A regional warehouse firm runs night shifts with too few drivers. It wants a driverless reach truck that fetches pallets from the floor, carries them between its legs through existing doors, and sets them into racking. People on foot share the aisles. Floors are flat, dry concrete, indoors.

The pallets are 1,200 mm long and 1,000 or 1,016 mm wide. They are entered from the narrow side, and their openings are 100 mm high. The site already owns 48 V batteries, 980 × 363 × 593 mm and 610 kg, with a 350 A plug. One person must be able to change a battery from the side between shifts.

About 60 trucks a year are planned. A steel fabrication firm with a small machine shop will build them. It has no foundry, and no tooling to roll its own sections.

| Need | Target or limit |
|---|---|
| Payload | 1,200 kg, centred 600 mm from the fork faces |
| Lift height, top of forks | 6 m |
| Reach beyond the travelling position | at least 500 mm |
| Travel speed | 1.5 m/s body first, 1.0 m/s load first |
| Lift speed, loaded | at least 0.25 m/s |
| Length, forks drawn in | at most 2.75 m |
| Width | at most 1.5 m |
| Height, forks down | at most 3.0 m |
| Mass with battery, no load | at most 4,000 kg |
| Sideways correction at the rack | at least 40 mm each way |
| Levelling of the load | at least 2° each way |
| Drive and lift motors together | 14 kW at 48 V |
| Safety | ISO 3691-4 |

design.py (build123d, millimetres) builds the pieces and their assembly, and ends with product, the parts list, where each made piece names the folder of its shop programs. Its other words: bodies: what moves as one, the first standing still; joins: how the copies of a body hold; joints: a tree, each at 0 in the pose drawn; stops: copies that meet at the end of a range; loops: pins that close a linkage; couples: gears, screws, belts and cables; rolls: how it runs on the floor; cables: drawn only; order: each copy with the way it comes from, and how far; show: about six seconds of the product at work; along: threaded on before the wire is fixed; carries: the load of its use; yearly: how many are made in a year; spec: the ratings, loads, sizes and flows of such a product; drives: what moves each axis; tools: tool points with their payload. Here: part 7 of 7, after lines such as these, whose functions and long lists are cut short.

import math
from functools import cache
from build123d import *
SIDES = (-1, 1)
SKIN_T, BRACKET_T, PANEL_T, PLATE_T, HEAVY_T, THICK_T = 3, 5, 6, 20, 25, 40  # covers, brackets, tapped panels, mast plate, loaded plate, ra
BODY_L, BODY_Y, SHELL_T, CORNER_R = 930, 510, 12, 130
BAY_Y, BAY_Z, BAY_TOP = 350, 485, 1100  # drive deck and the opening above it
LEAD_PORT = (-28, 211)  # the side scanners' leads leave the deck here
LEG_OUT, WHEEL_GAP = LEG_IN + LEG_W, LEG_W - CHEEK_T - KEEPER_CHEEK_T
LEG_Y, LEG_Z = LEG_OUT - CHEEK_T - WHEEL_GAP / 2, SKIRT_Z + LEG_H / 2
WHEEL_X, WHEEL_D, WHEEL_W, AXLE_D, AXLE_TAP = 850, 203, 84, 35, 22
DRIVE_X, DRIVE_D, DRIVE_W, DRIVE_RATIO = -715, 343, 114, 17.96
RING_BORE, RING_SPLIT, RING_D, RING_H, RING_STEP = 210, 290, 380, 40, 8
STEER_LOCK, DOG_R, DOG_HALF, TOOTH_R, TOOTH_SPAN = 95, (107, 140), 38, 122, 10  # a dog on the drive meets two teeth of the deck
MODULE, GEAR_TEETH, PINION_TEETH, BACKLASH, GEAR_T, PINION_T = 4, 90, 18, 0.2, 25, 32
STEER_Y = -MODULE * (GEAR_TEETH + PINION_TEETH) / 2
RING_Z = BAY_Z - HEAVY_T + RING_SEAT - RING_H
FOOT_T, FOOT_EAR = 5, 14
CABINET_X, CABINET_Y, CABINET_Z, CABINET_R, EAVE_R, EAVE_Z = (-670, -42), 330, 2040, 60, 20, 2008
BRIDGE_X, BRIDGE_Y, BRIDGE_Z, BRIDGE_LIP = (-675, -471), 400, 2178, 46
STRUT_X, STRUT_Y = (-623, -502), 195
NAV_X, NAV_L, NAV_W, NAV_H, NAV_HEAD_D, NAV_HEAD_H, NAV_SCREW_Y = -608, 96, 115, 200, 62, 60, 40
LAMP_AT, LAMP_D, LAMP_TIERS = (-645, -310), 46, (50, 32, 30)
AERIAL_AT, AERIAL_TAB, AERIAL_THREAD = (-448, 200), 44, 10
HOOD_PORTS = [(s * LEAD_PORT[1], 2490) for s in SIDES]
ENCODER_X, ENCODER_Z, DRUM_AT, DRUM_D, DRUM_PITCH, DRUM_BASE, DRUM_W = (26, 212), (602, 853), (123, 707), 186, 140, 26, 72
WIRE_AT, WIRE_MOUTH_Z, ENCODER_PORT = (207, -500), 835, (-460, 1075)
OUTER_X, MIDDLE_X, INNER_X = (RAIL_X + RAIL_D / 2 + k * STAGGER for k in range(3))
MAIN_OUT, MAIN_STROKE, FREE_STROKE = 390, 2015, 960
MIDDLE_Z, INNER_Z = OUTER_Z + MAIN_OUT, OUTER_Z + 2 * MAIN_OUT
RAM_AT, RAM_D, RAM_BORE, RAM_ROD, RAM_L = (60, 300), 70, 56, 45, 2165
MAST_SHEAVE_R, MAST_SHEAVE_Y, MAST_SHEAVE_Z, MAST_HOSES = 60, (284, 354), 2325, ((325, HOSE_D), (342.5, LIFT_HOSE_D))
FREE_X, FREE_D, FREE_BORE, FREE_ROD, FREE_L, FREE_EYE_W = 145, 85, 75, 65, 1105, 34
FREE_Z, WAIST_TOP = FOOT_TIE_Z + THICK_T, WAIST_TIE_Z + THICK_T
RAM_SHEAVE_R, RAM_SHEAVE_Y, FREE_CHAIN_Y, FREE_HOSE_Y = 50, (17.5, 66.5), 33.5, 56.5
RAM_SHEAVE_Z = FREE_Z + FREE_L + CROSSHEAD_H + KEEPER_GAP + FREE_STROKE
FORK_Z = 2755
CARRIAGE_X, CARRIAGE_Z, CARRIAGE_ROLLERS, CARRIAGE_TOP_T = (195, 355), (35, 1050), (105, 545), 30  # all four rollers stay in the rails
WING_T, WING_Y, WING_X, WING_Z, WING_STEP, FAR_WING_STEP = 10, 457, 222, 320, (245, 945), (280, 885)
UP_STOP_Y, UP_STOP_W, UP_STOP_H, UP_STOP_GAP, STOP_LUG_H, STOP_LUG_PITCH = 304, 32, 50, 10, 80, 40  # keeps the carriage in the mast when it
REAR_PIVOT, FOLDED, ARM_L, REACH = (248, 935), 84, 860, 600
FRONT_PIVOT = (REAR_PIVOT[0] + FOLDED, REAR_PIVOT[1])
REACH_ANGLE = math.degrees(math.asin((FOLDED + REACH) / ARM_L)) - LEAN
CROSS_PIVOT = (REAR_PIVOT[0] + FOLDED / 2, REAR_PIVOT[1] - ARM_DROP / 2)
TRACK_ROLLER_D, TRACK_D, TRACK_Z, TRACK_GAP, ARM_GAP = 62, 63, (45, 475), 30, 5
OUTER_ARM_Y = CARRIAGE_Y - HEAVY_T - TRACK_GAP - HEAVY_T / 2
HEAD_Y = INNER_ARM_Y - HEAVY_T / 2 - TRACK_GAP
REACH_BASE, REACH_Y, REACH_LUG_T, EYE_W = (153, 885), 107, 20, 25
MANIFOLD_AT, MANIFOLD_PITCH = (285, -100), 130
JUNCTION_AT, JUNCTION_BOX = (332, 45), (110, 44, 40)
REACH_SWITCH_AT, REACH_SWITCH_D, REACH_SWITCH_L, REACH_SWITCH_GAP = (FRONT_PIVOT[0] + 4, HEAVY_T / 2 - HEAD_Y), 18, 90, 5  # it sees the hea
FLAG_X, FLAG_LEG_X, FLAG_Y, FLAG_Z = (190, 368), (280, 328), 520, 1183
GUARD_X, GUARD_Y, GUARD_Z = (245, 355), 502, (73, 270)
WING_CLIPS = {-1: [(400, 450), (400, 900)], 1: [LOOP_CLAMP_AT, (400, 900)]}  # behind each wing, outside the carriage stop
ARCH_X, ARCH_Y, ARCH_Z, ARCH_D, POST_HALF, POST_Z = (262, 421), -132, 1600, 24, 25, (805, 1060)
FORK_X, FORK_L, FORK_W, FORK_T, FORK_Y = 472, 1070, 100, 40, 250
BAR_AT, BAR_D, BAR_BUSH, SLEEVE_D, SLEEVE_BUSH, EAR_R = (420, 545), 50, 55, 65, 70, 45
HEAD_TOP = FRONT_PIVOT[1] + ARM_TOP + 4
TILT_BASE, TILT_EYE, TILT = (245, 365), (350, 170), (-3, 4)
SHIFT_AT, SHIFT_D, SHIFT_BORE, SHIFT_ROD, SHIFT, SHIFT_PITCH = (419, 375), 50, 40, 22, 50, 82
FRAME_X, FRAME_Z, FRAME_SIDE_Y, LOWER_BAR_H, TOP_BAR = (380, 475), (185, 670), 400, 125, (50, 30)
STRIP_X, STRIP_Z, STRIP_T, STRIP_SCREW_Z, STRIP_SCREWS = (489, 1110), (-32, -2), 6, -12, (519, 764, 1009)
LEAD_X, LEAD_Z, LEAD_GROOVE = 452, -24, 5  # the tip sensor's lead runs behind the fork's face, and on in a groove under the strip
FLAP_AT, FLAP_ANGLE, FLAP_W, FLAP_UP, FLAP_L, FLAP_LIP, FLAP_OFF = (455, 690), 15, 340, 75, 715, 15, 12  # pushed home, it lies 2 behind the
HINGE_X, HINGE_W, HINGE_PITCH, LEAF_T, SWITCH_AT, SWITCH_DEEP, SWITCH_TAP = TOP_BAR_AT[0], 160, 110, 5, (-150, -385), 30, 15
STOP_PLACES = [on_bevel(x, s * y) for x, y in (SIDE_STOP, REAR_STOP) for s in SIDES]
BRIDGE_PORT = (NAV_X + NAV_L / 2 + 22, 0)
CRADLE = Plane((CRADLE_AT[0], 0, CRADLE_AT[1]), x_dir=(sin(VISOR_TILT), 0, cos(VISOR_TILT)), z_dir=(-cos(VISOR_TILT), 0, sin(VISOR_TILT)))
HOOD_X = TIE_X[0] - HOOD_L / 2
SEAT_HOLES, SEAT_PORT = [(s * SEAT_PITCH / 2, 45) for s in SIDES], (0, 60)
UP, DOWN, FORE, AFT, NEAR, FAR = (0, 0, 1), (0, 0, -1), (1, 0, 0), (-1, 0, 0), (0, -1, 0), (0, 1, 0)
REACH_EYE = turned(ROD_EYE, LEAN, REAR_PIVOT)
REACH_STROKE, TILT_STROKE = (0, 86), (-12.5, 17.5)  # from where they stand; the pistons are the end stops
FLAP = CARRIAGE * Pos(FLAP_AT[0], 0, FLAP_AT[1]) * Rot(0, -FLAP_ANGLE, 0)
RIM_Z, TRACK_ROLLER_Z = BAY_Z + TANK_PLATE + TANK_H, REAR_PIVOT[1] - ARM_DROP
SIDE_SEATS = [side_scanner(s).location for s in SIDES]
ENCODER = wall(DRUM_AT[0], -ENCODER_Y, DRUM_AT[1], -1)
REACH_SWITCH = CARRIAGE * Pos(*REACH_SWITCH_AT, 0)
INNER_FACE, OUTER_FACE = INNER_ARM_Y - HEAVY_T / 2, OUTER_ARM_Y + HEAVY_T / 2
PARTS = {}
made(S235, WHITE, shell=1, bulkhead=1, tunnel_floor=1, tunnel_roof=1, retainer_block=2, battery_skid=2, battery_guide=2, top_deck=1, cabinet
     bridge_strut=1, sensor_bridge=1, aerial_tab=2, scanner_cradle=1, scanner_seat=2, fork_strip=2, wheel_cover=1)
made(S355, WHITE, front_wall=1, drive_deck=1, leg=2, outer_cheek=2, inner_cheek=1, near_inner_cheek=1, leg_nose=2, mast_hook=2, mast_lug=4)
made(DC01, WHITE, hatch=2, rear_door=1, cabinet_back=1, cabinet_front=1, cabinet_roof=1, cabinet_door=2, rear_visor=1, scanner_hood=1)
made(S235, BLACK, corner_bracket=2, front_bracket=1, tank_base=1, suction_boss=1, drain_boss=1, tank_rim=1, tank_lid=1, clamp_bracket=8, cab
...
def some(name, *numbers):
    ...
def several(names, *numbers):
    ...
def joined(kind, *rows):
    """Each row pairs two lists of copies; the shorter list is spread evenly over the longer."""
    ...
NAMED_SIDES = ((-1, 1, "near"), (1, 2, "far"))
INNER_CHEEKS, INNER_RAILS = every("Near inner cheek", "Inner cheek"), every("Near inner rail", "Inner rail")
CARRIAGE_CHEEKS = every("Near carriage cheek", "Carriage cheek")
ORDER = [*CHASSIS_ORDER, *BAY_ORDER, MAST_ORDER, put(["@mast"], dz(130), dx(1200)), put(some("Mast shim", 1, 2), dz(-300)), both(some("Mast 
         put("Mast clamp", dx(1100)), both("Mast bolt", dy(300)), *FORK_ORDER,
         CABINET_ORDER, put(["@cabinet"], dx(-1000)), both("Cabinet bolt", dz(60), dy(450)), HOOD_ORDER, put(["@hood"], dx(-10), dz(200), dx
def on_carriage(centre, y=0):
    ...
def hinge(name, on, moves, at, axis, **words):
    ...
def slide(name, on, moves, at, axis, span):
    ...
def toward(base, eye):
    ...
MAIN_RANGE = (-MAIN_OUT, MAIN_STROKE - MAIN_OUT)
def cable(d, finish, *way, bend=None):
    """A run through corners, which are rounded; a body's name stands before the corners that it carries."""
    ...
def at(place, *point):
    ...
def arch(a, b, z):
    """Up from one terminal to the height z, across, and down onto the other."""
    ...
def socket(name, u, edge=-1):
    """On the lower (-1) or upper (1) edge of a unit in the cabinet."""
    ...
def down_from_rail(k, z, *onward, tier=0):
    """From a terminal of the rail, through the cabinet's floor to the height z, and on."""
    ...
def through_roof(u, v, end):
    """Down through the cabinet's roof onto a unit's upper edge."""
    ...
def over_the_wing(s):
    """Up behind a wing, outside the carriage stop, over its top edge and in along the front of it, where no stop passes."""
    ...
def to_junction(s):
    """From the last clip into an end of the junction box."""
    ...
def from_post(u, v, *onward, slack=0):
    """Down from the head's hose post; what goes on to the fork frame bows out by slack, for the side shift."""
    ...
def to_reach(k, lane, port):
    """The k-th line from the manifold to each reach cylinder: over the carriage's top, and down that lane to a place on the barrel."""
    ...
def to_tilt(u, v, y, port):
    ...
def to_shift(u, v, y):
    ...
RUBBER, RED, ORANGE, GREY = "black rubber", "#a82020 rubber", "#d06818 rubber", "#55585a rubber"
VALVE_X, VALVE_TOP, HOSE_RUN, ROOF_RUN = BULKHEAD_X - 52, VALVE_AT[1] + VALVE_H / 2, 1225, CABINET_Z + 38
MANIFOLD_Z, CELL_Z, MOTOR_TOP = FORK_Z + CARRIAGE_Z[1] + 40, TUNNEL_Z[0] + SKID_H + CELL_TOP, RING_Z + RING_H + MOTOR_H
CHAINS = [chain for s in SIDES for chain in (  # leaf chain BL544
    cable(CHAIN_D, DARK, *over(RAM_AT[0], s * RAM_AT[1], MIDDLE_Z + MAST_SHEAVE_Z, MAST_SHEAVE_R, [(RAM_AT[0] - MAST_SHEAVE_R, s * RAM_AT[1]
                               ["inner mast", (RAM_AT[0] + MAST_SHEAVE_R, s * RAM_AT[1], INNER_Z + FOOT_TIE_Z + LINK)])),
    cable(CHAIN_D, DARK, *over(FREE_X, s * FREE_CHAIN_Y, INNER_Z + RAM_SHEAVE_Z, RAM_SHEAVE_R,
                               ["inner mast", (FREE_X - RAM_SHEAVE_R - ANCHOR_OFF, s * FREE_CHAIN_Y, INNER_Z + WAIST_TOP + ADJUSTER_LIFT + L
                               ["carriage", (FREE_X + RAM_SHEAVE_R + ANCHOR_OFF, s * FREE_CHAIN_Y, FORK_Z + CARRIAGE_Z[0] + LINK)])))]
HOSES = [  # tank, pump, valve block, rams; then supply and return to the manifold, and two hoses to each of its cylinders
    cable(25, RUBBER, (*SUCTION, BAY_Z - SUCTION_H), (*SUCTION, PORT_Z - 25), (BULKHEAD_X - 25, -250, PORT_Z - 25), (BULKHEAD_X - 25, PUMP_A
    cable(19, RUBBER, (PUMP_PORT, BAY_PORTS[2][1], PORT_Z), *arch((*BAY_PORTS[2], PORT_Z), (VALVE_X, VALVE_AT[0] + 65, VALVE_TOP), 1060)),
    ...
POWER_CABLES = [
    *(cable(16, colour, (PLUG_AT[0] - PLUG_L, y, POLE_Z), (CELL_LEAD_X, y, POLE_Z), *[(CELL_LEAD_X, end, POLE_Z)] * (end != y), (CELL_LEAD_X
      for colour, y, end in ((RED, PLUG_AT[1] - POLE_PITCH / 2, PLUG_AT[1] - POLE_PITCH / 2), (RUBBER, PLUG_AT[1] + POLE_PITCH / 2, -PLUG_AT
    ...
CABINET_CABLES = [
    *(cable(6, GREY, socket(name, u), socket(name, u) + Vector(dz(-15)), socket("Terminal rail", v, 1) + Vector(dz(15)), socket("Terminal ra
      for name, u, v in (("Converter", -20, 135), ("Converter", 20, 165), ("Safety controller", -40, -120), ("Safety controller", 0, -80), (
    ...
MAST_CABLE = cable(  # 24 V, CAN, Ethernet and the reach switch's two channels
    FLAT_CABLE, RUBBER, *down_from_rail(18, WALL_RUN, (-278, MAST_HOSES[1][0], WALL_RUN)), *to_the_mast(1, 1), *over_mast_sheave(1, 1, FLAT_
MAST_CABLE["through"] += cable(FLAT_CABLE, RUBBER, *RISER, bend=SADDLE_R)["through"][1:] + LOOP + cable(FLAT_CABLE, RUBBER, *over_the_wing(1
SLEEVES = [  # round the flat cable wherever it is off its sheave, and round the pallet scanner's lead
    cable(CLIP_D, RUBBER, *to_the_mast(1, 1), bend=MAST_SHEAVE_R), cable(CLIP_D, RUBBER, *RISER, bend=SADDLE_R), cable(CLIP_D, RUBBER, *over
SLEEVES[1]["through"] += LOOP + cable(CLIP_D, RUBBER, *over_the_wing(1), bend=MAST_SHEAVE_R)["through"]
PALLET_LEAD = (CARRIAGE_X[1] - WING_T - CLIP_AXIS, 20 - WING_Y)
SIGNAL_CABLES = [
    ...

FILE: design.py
    *(cable(6, GREY, *down_from_rail(k, (end := place.from_local_coords((0, 0, -85))).Z, end, place.from_local_coords((0, 0, -48)))) for k, place in zip((14, 15, 4, 7), STOP_PLACES)),
    cable(6, RUBBER, *down_from_rail(11, 1255, (-110, ENCODER_PORT[0], 1255), (-110, *ENCODER_PORT), (45, *ENCODER_PORT), (DRUM_AT[0], at(ENCODER, 0, 0, 126).Y, 950), at(ENCODER, 0, 92, 126)), bend=90),
    cable(1.5, "steel", (*WIRE_AT, WIRE_MOUTH_Z), "carriage", (*WIRE_AT, FORK_Z + FLAG_Z - BRACKET_T - 70)),
    *(cable(6, RUBBER, *down_from_rail(9 + (s > 0), 1350, (LEAD_PORT[0], y, 1350), (LEAD_PORT[0], y, z), (HOOD_X, y, z), at(seat, *SEAT_PORT, -60), at(seat, *SEAT_PORT, 0)))
      for s, (y, z), seat in zip(SIDES, HOOD_PORTS, SIDE_SEATS)),
    cable(6, RUBBER, CRADLE.origin, CRADLE.from_local_coords((0, 0, -35)), (CABINET_X[0] - 10, 8, ROOF_RUN), *through_roof(-10, 8, socket("Safety controller", -70, 1))),
    *(cable(6, RUBBER, (NAV_X + NAV_L / 2, y, BRIDGE_Z + 40), (BRIDGE_PORT[0], y, BRIDGE_Z + 40), (BRIDGE_PORT[0], y, BRIDGE_Z - 40), *through_roof(0, v, end))
      for y, v, end in ((-3.5, 0, socket("Vehicle computer", -50, 1)), (3.5, 11, socket("Terminal rail", 48, 1)))),

    cable(5, RUBBER, (*LAMP_AT, BRIDGE_Z - 10), (*LAMP_AT, ROOF_RUN + 30), (LAMP_AT[0], -STRUT_Y, ROOF_RUN), *through_roof(-9, -9, socket("Vehicle computer", -90, 1))),
    *(cable(4, RUBBER, (AERIAL_AT[0], s * AERIAL_AT[1], BRIDGE_Z - 37), (AERIAL_AT[0], s * AERIAL_AT[1], ROOF_RUN), *through_roof(11, s * 6, socket("Radio", 20 + 15 * s, 1))) for s in SIDES),
    MAST_CABLE, *SLEEVES,
    cable(8, RUBBER, "carriage", *(on_carriage((MANIFOLD_AT[0] + 30, CARRIAGE_Z[1] + 28), y) for y in (JUNCTION_AT[1] + FOOT_EAR - JUNCTION_BOX[0] / 2, MANIFOLD_AT[1] + 50))),
    cable(5, "yellow rubber", "carriage", *arch(at(REACH_SWITCH, 0, 0, HEAD_TOP + REACH_SWITCH_GAP + REACH_SWITCH_L),
                                                 on_carriage((REACH_SWITCH_AT[0], CARRIAGE_Z[1] + JUNCTION_BOX[2]), JUNCTION_AT[1] - 25), MANIFOLD_Z + 30)),
    *(cable(5, RUBBER, *way) for way in to_reach(-1, 158, 130)), cable(4, RUBBER, *to_tilt(-9, -6, 0, 78)), cable(4, RUBBER, *to_shift(10, 0, 9)),
    cable(6, RUBBER, "carriage", (*PALLET_LEAD, FORK_Z + GUARD_Z[1] - 16), (*PALLET_LEAD, FORK_Z + GUARD_Z[1] + 10), (PALLET_LEAD[0], -WING_CLIPS[-1][0][0], FORK_Z + WING_Z + 60),
          *over_the_wing(-1), *to_junction(-1), bend=MAST_SHEAVE_R),
    cable(5, RUBBER, *from_post(6, -7, "fork frame", on_carriage((FRAME_X[0] + 30, FRAME_Z[1] + 30), SWITCH_AT[0] - 9),
                                "flap", at(FLAP, 6, SWITCH_AT[0] - 9, -5), at(FLAP, 6, SWITCH_AT[0] - 9, SWITCH_AT[1] + 22), slack=130)),
    *(cable(4, RUBBER, *from_post(-2, -8 - 2 * s, "fork frame", on_carriage((FRAME_X[0] + 23, FRAME_Z[1] + 12), ARCH_Y + s * 70), on_carriage((FRAME_X[0] + 23, FRAME_Z[1] + 12), y - s * 40),
                                  on_carriage((LEAD_X, FRAME_Z[1] + 12), y), on_carriage((LEAD_X, LEAD_Z), y), on_carriage((FORK_X + 3, LEAD_Z), y),
                                  on_carriage((STRIP_X[0] - 3, LEAD_Z), sunk), on_carriage((STRIP_X[1] - 10, LEAD_Z), sunk), slack=130))
      for s in SIDES for y, sunk in [(s * (FORK_Y + (FORK_W + LEAD_GROOVE) / 2), s * (FORK_Y + (FORK_W - LEAD_GROOVE) / 2))])]

product = {
    "name": "Autonomous reach truck",
    "yearly": 60,
    "pieces": {name: words for name, (_, words) in PARTS.items()},
    "bodies": {
        "chassis": every("Shell"),
        "drive": every("Slewing ring inner", "Ring gear", "Drive gearbox", "Traction motor", "Traction brake", "Gearbox bolt", "Gear screw", "Steering dog", "Dog bolt"),
        "drive wheel": every("Drive hub", "Drive tyre"),
        "pinion": every("Steering shaft", "Steering pinion", "Pinion circlip"),
        "middle mast": every("Middle rail", "Middle foot", "Foot lug", "Foot screw", "Middle crown", "Outer sheave cheek", "Inner sheave cheek", "Ram seat", "Main plunger", "Ram shim", "Plunger screw",
                             "Mast sheave pin", "Sheave spacer", "Sheave keeper")
        + some("Rail stub", 1, 2, 3, 4) + several(("Mast roller", "Roller shim"), 3, 4, 5, 6) + some("Sheave bearing inner", 1, 2) + some("Key plate", 1, 2) + some("Key plate screw", 1, 2, 3, 4),
        "inner mast": INNER_RAILS + every("Foot tie", "Waist tie", "Yoke leg", "Yoke bar", "Carriage stop", "Cable saddle", "Saddle screw", "Chain arm", "Chain arm bolt", "Free ram", "Ram foot bolt-3")
        + some("Rail stub", 5, 6) + several(("Mast roller", "Roller shim"), 7, 8) + several(("Clip band", "Clip liner", "Clip screw"), *range(1, 8))
        + several(("Chain anchor", "Anchor nut"), 1, 2) + several(("Chain adjuster", "Jam nut", "Adjuster nut", "Ram lug bolt"), 3, 4)
        + some("Clamp bracket", 3, 4, 5, 6) + some("Clamp jaw", 3, 4, 5, 6, 11, 12, 13, 14) + some("Clamp screw", *range(5, 13)),
        "crosshead": every("Free plunger", "Ram sheave pin", "Sheave circlip", "Crosshead keeper", "Crosshead screw") + some("Sheave bearing inner", 3, 4),
        "carriage": CARRIAGE_CHEEKS + every("Near wing", "Far wing", "Carriage top", "Carriage stub", "Cylinder hanger", "Anchor bar", "Anchor bar bolt", "Wire flag", "Wire eye",
                                            "Scanner guard", "Pallet scanner", "Pallet window", "Pallet scanner screw", "Guard screw", "Manifold", "Manifold bolt", "Junction box", "Junction screw",
                                            "Reach switch", "Switch nut", "Hose clip band", "Hose clip liner", "Hose clip screw", "Rear shaft", "Reach base pin", "Grease nipple", "Stop lug", "Stop lug screw")
        + several(("Track bar", "Pin circlip"), 1, 2, 3, 4) + several(("Mast roller", "Roller shim"), 9, 10, 11, 12) + several(("Clip band", "Clip liner", "Clip screw"), *range(8, 16))
        + several(("Chain anchor", "Anchor nut"), 3, 4) + some("Clamp bracket", 7, 8) + some("Clamp jaw", 7, 8, 15, 16) + some("Clamp screw", 13, 14, 15, 16)
        + some("Pivot spacer", 1, 2) + some("Key plate", 3) + some("Key plate screw", 5, 6),
        "inner arms": every("Inner arm", "Near inner arm", "Cross tube", "Rod lug", "Cross pin", "Thrust washer", "Reach rod pin") + some("Arm bush", 1, 2, 3, 4)
        + several(("Track roller", "Track shim", "Roller screw"), 1, 2) + several(("Pivot shim", "Pivot circlip"), 3, 4) + some("Pin circlip", 5, 6, 7, 8),
        "head": every("Head cheek", "Head tie", "Hose post", "Post grommet", "Sleeve bush", "Front shaft", "Tilt base pin") + some("Track bar", 5, 6, 7, 8) + some("Pivot spacer", 3, 4)
        + several(("Pivot shim", "Pivot circlip"), 1, 2) + some("Pin circlip", 9, 10),
        "apron": every("Apron hanger", "Apron plate", "Thrust pad", "Pad screw", "Tilt sleeve", "Bar bush", "Sleeve circlip", "Tilt rod pin", "Shift barrel", "Shift barrel bolt"),
        "tilt barrel": every("Tilt barrel"),
        "tilt rod": every("Tilt rod"),
        "fork frame": every("Fork bar", "Lower bar", "Top bar", "Frame side", "Frame screw", "Bar washer", "Bar bolt", "Rod washer", "Rod bolt", "Shift rod", "Fork", "Fork bolt",
                            "Fork strip", "Strip screw", "Hinge base", "Hinge screw"),
        "flap": every("Hinge leaf", "Load flap", "Flap switch", "Flap screw", "Switch screw", "Flap buffer", "Buffer screw"),
        **{f"{side_name} {body}": listed for _, k, side_name in NAMED_SIDES for body, listed in (
            ("wheel", [f"Load wheel-{k}", f"Load tyre-{k}"]), ("mast sheave", [f"Mast sheave-{k}", f"Sheave bearing outer-{k}"]), ("ram sheave", [f"Ram sheave-{k}", f"Sheave bearing outer-{k + 2}"]),
            ("outer arm", [f"Outer arm-{k}", *several(("Track roller", "Track shim", "Roller screw"), k + 2), *some("Arm bush", 2 * k + 3, 2 * k + 4)]),
            ("reach barrel", [f"Reach barrel-{k}"]), ("reach rod", [f"Reach rod-{k}"]))}},
    "joins": joined(  # MIG fillets; a stub is welded in its bevel, from the back of its plate, and a track bar right through its two bevels
        "weld", *((name, "Shell") for name in ("Drive deck", "Bulkhead", "Tunnel floor", "Tunnel roof", "Front wall", "Top deck", "Leg")),
        ("Bulkhead", "Drive deck"), ("Tunnel floor", "Bulkhead"), ("Tunnel roof", "Bulkhead"), ("Retainer block", "Tunnel roof"), ("Battery skid", "Tunnel floor"), ("Battery guide-1", "Bulkhead"),
        *((name, "Front wall") for name in ("Battery guide-2", "Tunnel floor", "Tunnel roof", "Top deck", "Mast hook", "Mast lug")),
        ("Outer cheek", "Leg"), (INNER_CHEEKS, "Leg"), ("Leg nose", "Outer cheek"), ("Leg nose", INNER_CHEEKS),
        *((name, "Tank base") for name in ("Tank wall", "Tank baffle", "Suction boss", "Drain boss")), ("Tank wall", "Tank rim"), ("Tank wall-1", "Tank wall-2"),
        *((name, "Cabinet floor") for name in ("Cabinet back", "Cabinet front", "Cabinet frame")), *((name, "Cabinet roof") for name in ("Cabinet back", "Cabinet front", "Bridge strut")),
        ("Cabinet frame", "Cabinet front"), ("Control panel", "Cabinet back"), ("Control panel", "Cabinet front"),
        *((name, "Sensor bridge") for name in ("Bridge strut", "Aerial tab", "Rear visor")), ("Scanner seat", "Scanner hood"),
        ("Mast side", "Mast foot"), *((name, "Outer rail") for name in ("Mast side", "Rail cap", "Trunnion", "Lower tie leg", "Upper tie leg")), ("Upper tie leg", "Rail cap"),
        *((name, "Lower tie leg") for name in ("Lower tie bar", "Tie doubler", "Ram steady")), ("Upper tie leg", "Upper tie bar"), ("Ram steady", "Lower tie bar"),
        *(("Middle rail", name) for name in ("Foot lug", "Middle crown", "Outer sheave cheek", some("Rail stub", 1, 2), some("Rail stub", 3, 4))), ("Sheave keeper", "Middle crown"),
        *((cheek, name) for cheek in ("Outer sheave cheek", "Inner sheave cheek") for name in ("Ram seat", "Middle crown")),
        *((INNER_RAILS, name) for name in ("Foot tie", "Waist tie", "Yoke leg", "Carriage stop", some("Rail stub", 5, 6))), ("Yoke leg", "Yoke bar"),
        *((some("Clamp bracket", 2 * k + 1, 2 * k + 2), name) for k, name in enumerate(("Ram steady", "Chain arm", "Waist tie", "Anchor bar"))),
        *((CARRIAGE_CHEEKS, name) for name in ("Carriage top", "Carriage stub", ["Near wing-1", "Far wing-1"], some("Track bar", 1, 2, 3, 4))),
        ("Cylinder hanger", "Carriage top"), ("Wire flag", "Near wing"), (["Near inner arm-1", "Inner arm-1"], "Cross tube"), ("Rod lug", "Cross tube"),
        ("Head cheek", "Head tie-1"), ("Head cheek", "Head tie-2"), ("Head cheek", some("Track bar", 5, 6, 7, 8)), ("Hose post", "Head cheek-1"),
        ("Apron hanger", "Apron plate"))
    + joined("press", ("Sheave bearing outer", every("Mast sheave", "Ram sheave")), (some("Arm bush", 1, 2, 3, 4), ["Near inner arm-1", "Inner arm-1"]),
             (some("Arm bush", 5, 6, 7, 8), "Outer arm"), ("Sleeve bush", "Head cheek"), ("Bar bush", "Tilt sleeve"), (some("Mast roller", *range(3, 13)), every("Rail stub", "Carriage stub")))
    + joined("clamp", ("Ram band", "Main ram"))
    + joined("snap", *((some("Pin circlip", 2 * k + 1, 2 * k + 2), name) for k, name in enumerate(("Reach base pin", "Reach base pin", "Reach rod pin", "Reach rod pin", "Tilt base pin"))))
    + joined("rests", ("Battery case", "Battery skid"), ("Battery retainer", "Retainer block")) + joined(
        "snap", ("Door pull", "Cabinet door"), ("Deck grommet", "Top deck"), ("Battery grommet", "Tunnel roof"), ("Wall grommet", "Front wall"), ("Hose grommet", "Front wall"), ("Roof grommet", "Cabinet roof"),
        ("Bridge grommet", "Bridge strut"), ("Panel grommet", "Control panel"), ("Hood grommet", "Scanner hood"), ("Post grommet", "Hose post")),
    "joints": [
        hinge("steering", "chassis", "drive", (DRIVE_X, 0, RING_Z + RING_H / 2), UP, range=[-STEER_LOCK, STEER_LOCK]),
        hinge("traction", "drive", "drive wheel", (DRIVE_X, -DRIVE_W, DRIVE_D / 2), FAR),
        hinge("steering pinion", "chassis", "pinion", (DRIVE_X, STEER_Y, BAY_Z), UP),
        slide("main lift", "chassis", "middle mast", (MIDDLE_X, 0, MIDDLE_Z), UP, MAIN_RANGE),
        slide("inner lift", "middle mast", "inner mast", (INNER_X, 0, INNER_Z), UP, MAIN_RANGE),
        slide("free lift", "inner mast", "crosshead", (FREE_X, 0, INNER_Z + FREE_Z + FREE_L), UP, (-FREE_STROKE, 0)),
        slide("carriage lift", "inner mast", "carriage", (INNER_X, 0, FORK_Z), UP, (-2 * FREE_STROKE, 0)),
        hinge("reach", "carriage", "inner arms", on_carriage(REAR_PIVOT), NEAR, range=[0, round(REACH_ANGLE, 1)]),
        *(joint for s, _, side_name in NAMED_SIDES for joint in (
            hinge(f"{side_name} load wheel", "chassis", f"{side_name} wheel", (WHEEL_X, s * LEG_Y, WHEEL_D / 2), FAR),
            hinge(f"{side_name} mast sheave", "middle mast", f"{side_name} mast sheave", (RAM_AT[0], s * sum(MAST_SHEAVE_Y) / 2, MIDDLE_Z + MAST_SHEAVE_Z), FAR),
            hinge(f"{side_name} ram sheave", "crosshead", f"{side_name} ram sheave", (FREE_X, s * sum(RAM_SHEAVE_Y) / 2, INNER_Z + RAM_SHEAVE_Z), FAR),
            hinge(f"{side_name} cross pivot", "inner arms", f"{side_name} outer arm", on_carriage(CROSS_PIVOT, s * OUTER_ARM_Y), FAR),
            hinge(f"{side_name} reach base", "carriage", f"{side_name} reach barrel", on_carriage(REACH_BASE, s * REACH_Y), FAR),
            slide(f"{side_name} reach stroke", f"{side_name} reach barrel", f"{side_name} reach rod", on_carriage(REACH_BASE, s * REACH_Y), toward(REACH_BASE, REACH_EYE), REACH_STROKE))),
        hinge("head pivot", "far outer arm", "head", on_carriage(FRONT_PIVOT, OUTER_ARM_Y), FAR),
        hinge("tilt", "head", "apron", on_carriage(BAR_AT), NEAR, range=list(TILT)),
        hinge("tilt base", "head", "tilt barrel", on_carriage(TILT_BASE), FAR),
        slide("tilt stroke", "tilt barrel", "tilt rod", on_carriage(TILT_BASE), toward(TILT_BASE, TILT_EYE), TILT_STROKE),
        slide("side shift", "apron", "fork frame", on_carriage(BAR_AT), FAR, (-SHIFT, SHIFT)),
        hinge("load flap", "fork frame", "flap", on_carriage(FLAP_AT), FAR, range=[0, FLAP_ANGLE], holds_by=["Hinge base-1", "Hinge leaf-1"])],
    "stops": [
        *({"joint": "main lift", "at": at, "between": ["Main plunger-1", "Main ram-1"]} for at in MAIN_RANGE),
        *({"joint": "free lift", "at": at, "between": ["Free plunger-1", "Free ram-1"]} for at in (-FREE_STROKE, 0)),
        *({"joint": "side shift", "at": s * SHIFT, "between": ["Shift rod-1", "Shift barrel-1"]} for s in SIDES),
        {"joint": "load flap", "at": 0, "between": ["Hinge leaf-1", "Hinge base-1"]}, {"joint": "load flap", "at": FLAP_ANGLE, "between": ["Flap buffer-1", "Lower bar-1"]},
        *({"joint": "steering", "at": s * STEER_LOCK, "between": ["Steering dog-1", "Drive deck-1"]} for s in SIDES),
        {"joint": "carriage lift", "at": UP_STOP_GAP, "between": ["Stop lug-1", "Carriage stop-1"]}],
    "loops": [
        {"between": ["near outer arm", "head"], "at": on_carriage(FRONT_PIVOT, -OUTER_ARM_Y), "axis": FAR},
        {"between": ["head", "inner arms"], "type": "slot", "along": UP, "at": on_carriage((FRONT_PIVOT[0], TRACK_ROLLER_Z), HEAD_Y + TRACK_GAP / 2), "axis": FAR},
        {"between": ["tilt rod", "apron"], "at": on_carriage(TILT_EYE), "axis": FAR},
        *(loop for s, _, side_name in NAMED_SIDES for loop in (
            {"between": ["carriage", f"{side_name} outer arm"], "type": "slot", "along": UP, "at": on_carriage((REAR_PIVOT[0], TRACK_ROLLER_Z), s * (OUTER_FACE + TRACK_GAP / 2)), "axis": FAR},
            {"between": [f"{side_name} reach rod", "inner arms"], "at": on_carriage(REACH_EYE, s * REACH_Y), "axis": FAR}))],
    "couples": [
        {"follows": "steering pinion", "drive": "steering", "ratio": -GEAR_TEETH / PINION_TEETH, "between": ["Steering pinion-1", "Ring gear-1"]},
        {"follows": "inner lift", "drive": "main lift", "ratio": 1, "cable": True},
        {"follows": "carriage lift", "drive": "free lift", "ratio": 2, "cable": True}],
    "drives": [  # hydraulic axes: rated at 145 bar, peak at the 160 bar relief, each where its lever is worst; "brake" is their load-holding valve
        # main lift and reach have two cylinders each: "by" names the near one, and the ratings are those of both
        {"joint": "traction", "by": ["Drive gearbox-1", "Drive hub-1"], "rated": 420, "peak": 900, "speed": 600, "brake": True},
        {"joint": "steering", "by": ["Steering motor-1", "Steering shaft-1"], "rated": 340, "peak": 680, "speed": 90},
        {"joint": "main lift", "by": ["Main ram-1", "Main plunger-1"], "rated": 46000, "peak": 50800, "speed": 165, "brake": True},
        {"joint": "free lift", "by": ["Free ram-1", "Free plunger-1"], "rated": 48000, "peak": 53000, "speed": 160, "brake": True},
        {"joint": "reach", "by": ["Reach barrel-1", "Reach rod-1"], "rated": 4100, "peak": 4550, "speed": 12, "brake": True},
        {"joint": "tilt", "by": ["Tilt barrel-1", "Tilt rod-1"], "rated": 10700, "peak": 11800, "speed": 2, "brake": True},
        {"joint": "side shift", "by": ["Shift barrel-1", "Shift rod-1"], "rated": 12700, "peak": 14000, "speed": 50, "brake": True}],
    "tools": [{"on": "Fork-1", "at": [FORK_X + 600, 0, FORK_Z], "payload_kg": 1200}],

    "rolls": {"along": FORE, "wheels": [["traction", "Drive tyre-1"], ["near load wheel", "Load tyre-1"], ["far load wheel", "Load tyre-2"]], "driven_by": "traction"},
    # Supply rails
    #   48 V: battery, 340 Ah -> plug and socket, pulled by hand to isolate, charge or change it -> slow main fuse 355 A -> main contactor -> main inverter; 70 mm2, 450 A for seconds.
    #     From the contactor a 50 A fuse feeds the steering inverter on 10 mm2. A 20 A control fuse beside the main fuse feeds the converter, 15 A, and the inverters' key inputs.
    #     The precharge unit bridges the contactor with 22 ohm, 2.2 A at most, and fills the inverters' 20 mF in 1.5 s. The contactor is closed only once both report their links within 3 V of the battery.
    #     All returns meet at the main inverter's minus stud. Neither pole is joined to the chassis.
    #   24 V: converter, 25 A, enabled by the key switch -> fused terminal rail -> computer, radio, safety controller, driver board, scanners, lasers, encoders and fans.
    #   5 V: the inverters' own sensor supplies, 0.2 A.
    # Motors, on orange cable
    #   traction 5 kW, 250 A peak, and pump 9 kW, 350 A peak: main inverter, three 35 mm2 leads each. Steering 0.6 kW, 40 A peak: steering inverter.
    # Driver board, 24 V 8 A, through the terminal rail
    #   horn, ahead of the stop relays; behind them precharge relay, contactor coil, traction brake, and lift and lower valves: a low-side switch and a freewheel diode each.
    #   Blocking diodes in the other coils' feeds leave the brake and the contactor no way but through their 18 V suppressors: a stop drops both fast, whatever the computer does.
    # Inputs, through the terminal rail
    #   safety controller: four stop buttons (2 NC each); two floor scanners, the forward scanner, the rear scanner and two side scanners; key switch, reset button and the pendant's enabling switch;
    #     the contactor's mirror contact; the slack-chain switch, which stops lowering; traction speed and direction (in the brake's cable), steering angle, lift height and the reach switch, two channels each.
    #     By these it picks the scanners' fields and limits the speed: 1.8 m/s body first, 1.2 m/s forks first, 0.3 m/s while the forks are up or low enough to hide the forward scanner's field,
    #     and 0.1 m/s while the reach is out.
    #     Its two outputs each hold one of the board's force-guided relays, whose contacts in series feed precharge, contactor, brake and valves, and one channel of the inverters' safe torque off:
    #     a stop cuts all three motors, shuts the lift and lower valves and sets the brake. It resets only if the break contacts of both relays and of the contactor have closed (PL d, ISO 3691-4).
    #   inverters: traction speed and steering angle.
    #   computer, by its bus cable to the rail: height encoder, inverters, pendant and the carriage's manifold by CAN, pallet scanner by Ethernet;
    #     on its own sockets: navigation laser and radio by Ethernet, signal tower by two outputs.
    #     It brings the forks to travelling height before each run, centres them before they come down between the legs,
    #     and tilts them down only from 150 mm above their lowest position.
    #   junction box, reached by the flat mast cable and its hanging loop: manifold, pallet scanner, and the reach switch, which has two cores of its own to the safety controller.
    #   manifold: reach, tilt and shift valves, a lead from each cylinder's position sensor, flap switch and fork-tip sensors. The arched sleeve holds four 8 mm hoses and five leads.
    #   fans: 24 V from the terminal rail.
    "cables": [*CHAINS, *HOSES, *POWER_CABLES, *CABINET_CABLES, *SIGNAL_CABLES],
    "order": [step for listed in ORDER for step in listed],
    "show": [
        {"move": {"main lift": -MAIN_OUT, "steering": 60}, "seconds": 0.7}, {"move": {"free lift": -FREE_STROKE, "steering": 0}, "seconds": 1},
        {"move": {"traction": 300}, "seconds": 1}, {"move": {"free lift": 0, "tilt": 3}, "seconds": 1}, {"move": {"main lift": 900}, "seconds": 1},
        {"move": {"reach": round(REACH_ANGLE, 1), "side shift": 40, "tilt": 0}, "seconds": 1}, {"move": {"reach": 0, "side shift": 0}, "seconds": 0.8},
        {"move": {"main lift": 0, "traction": 0}, "seconds": 1}],
    "carries": [{"on": every("Fork"), "newtons": 11800}],
    "spec": {"grams": 3350000,
             "size": [FORK_X + FORK_L + BODY_L, 2 * LEG_OUT, None], "volts": 48, "watts": 14000},
}
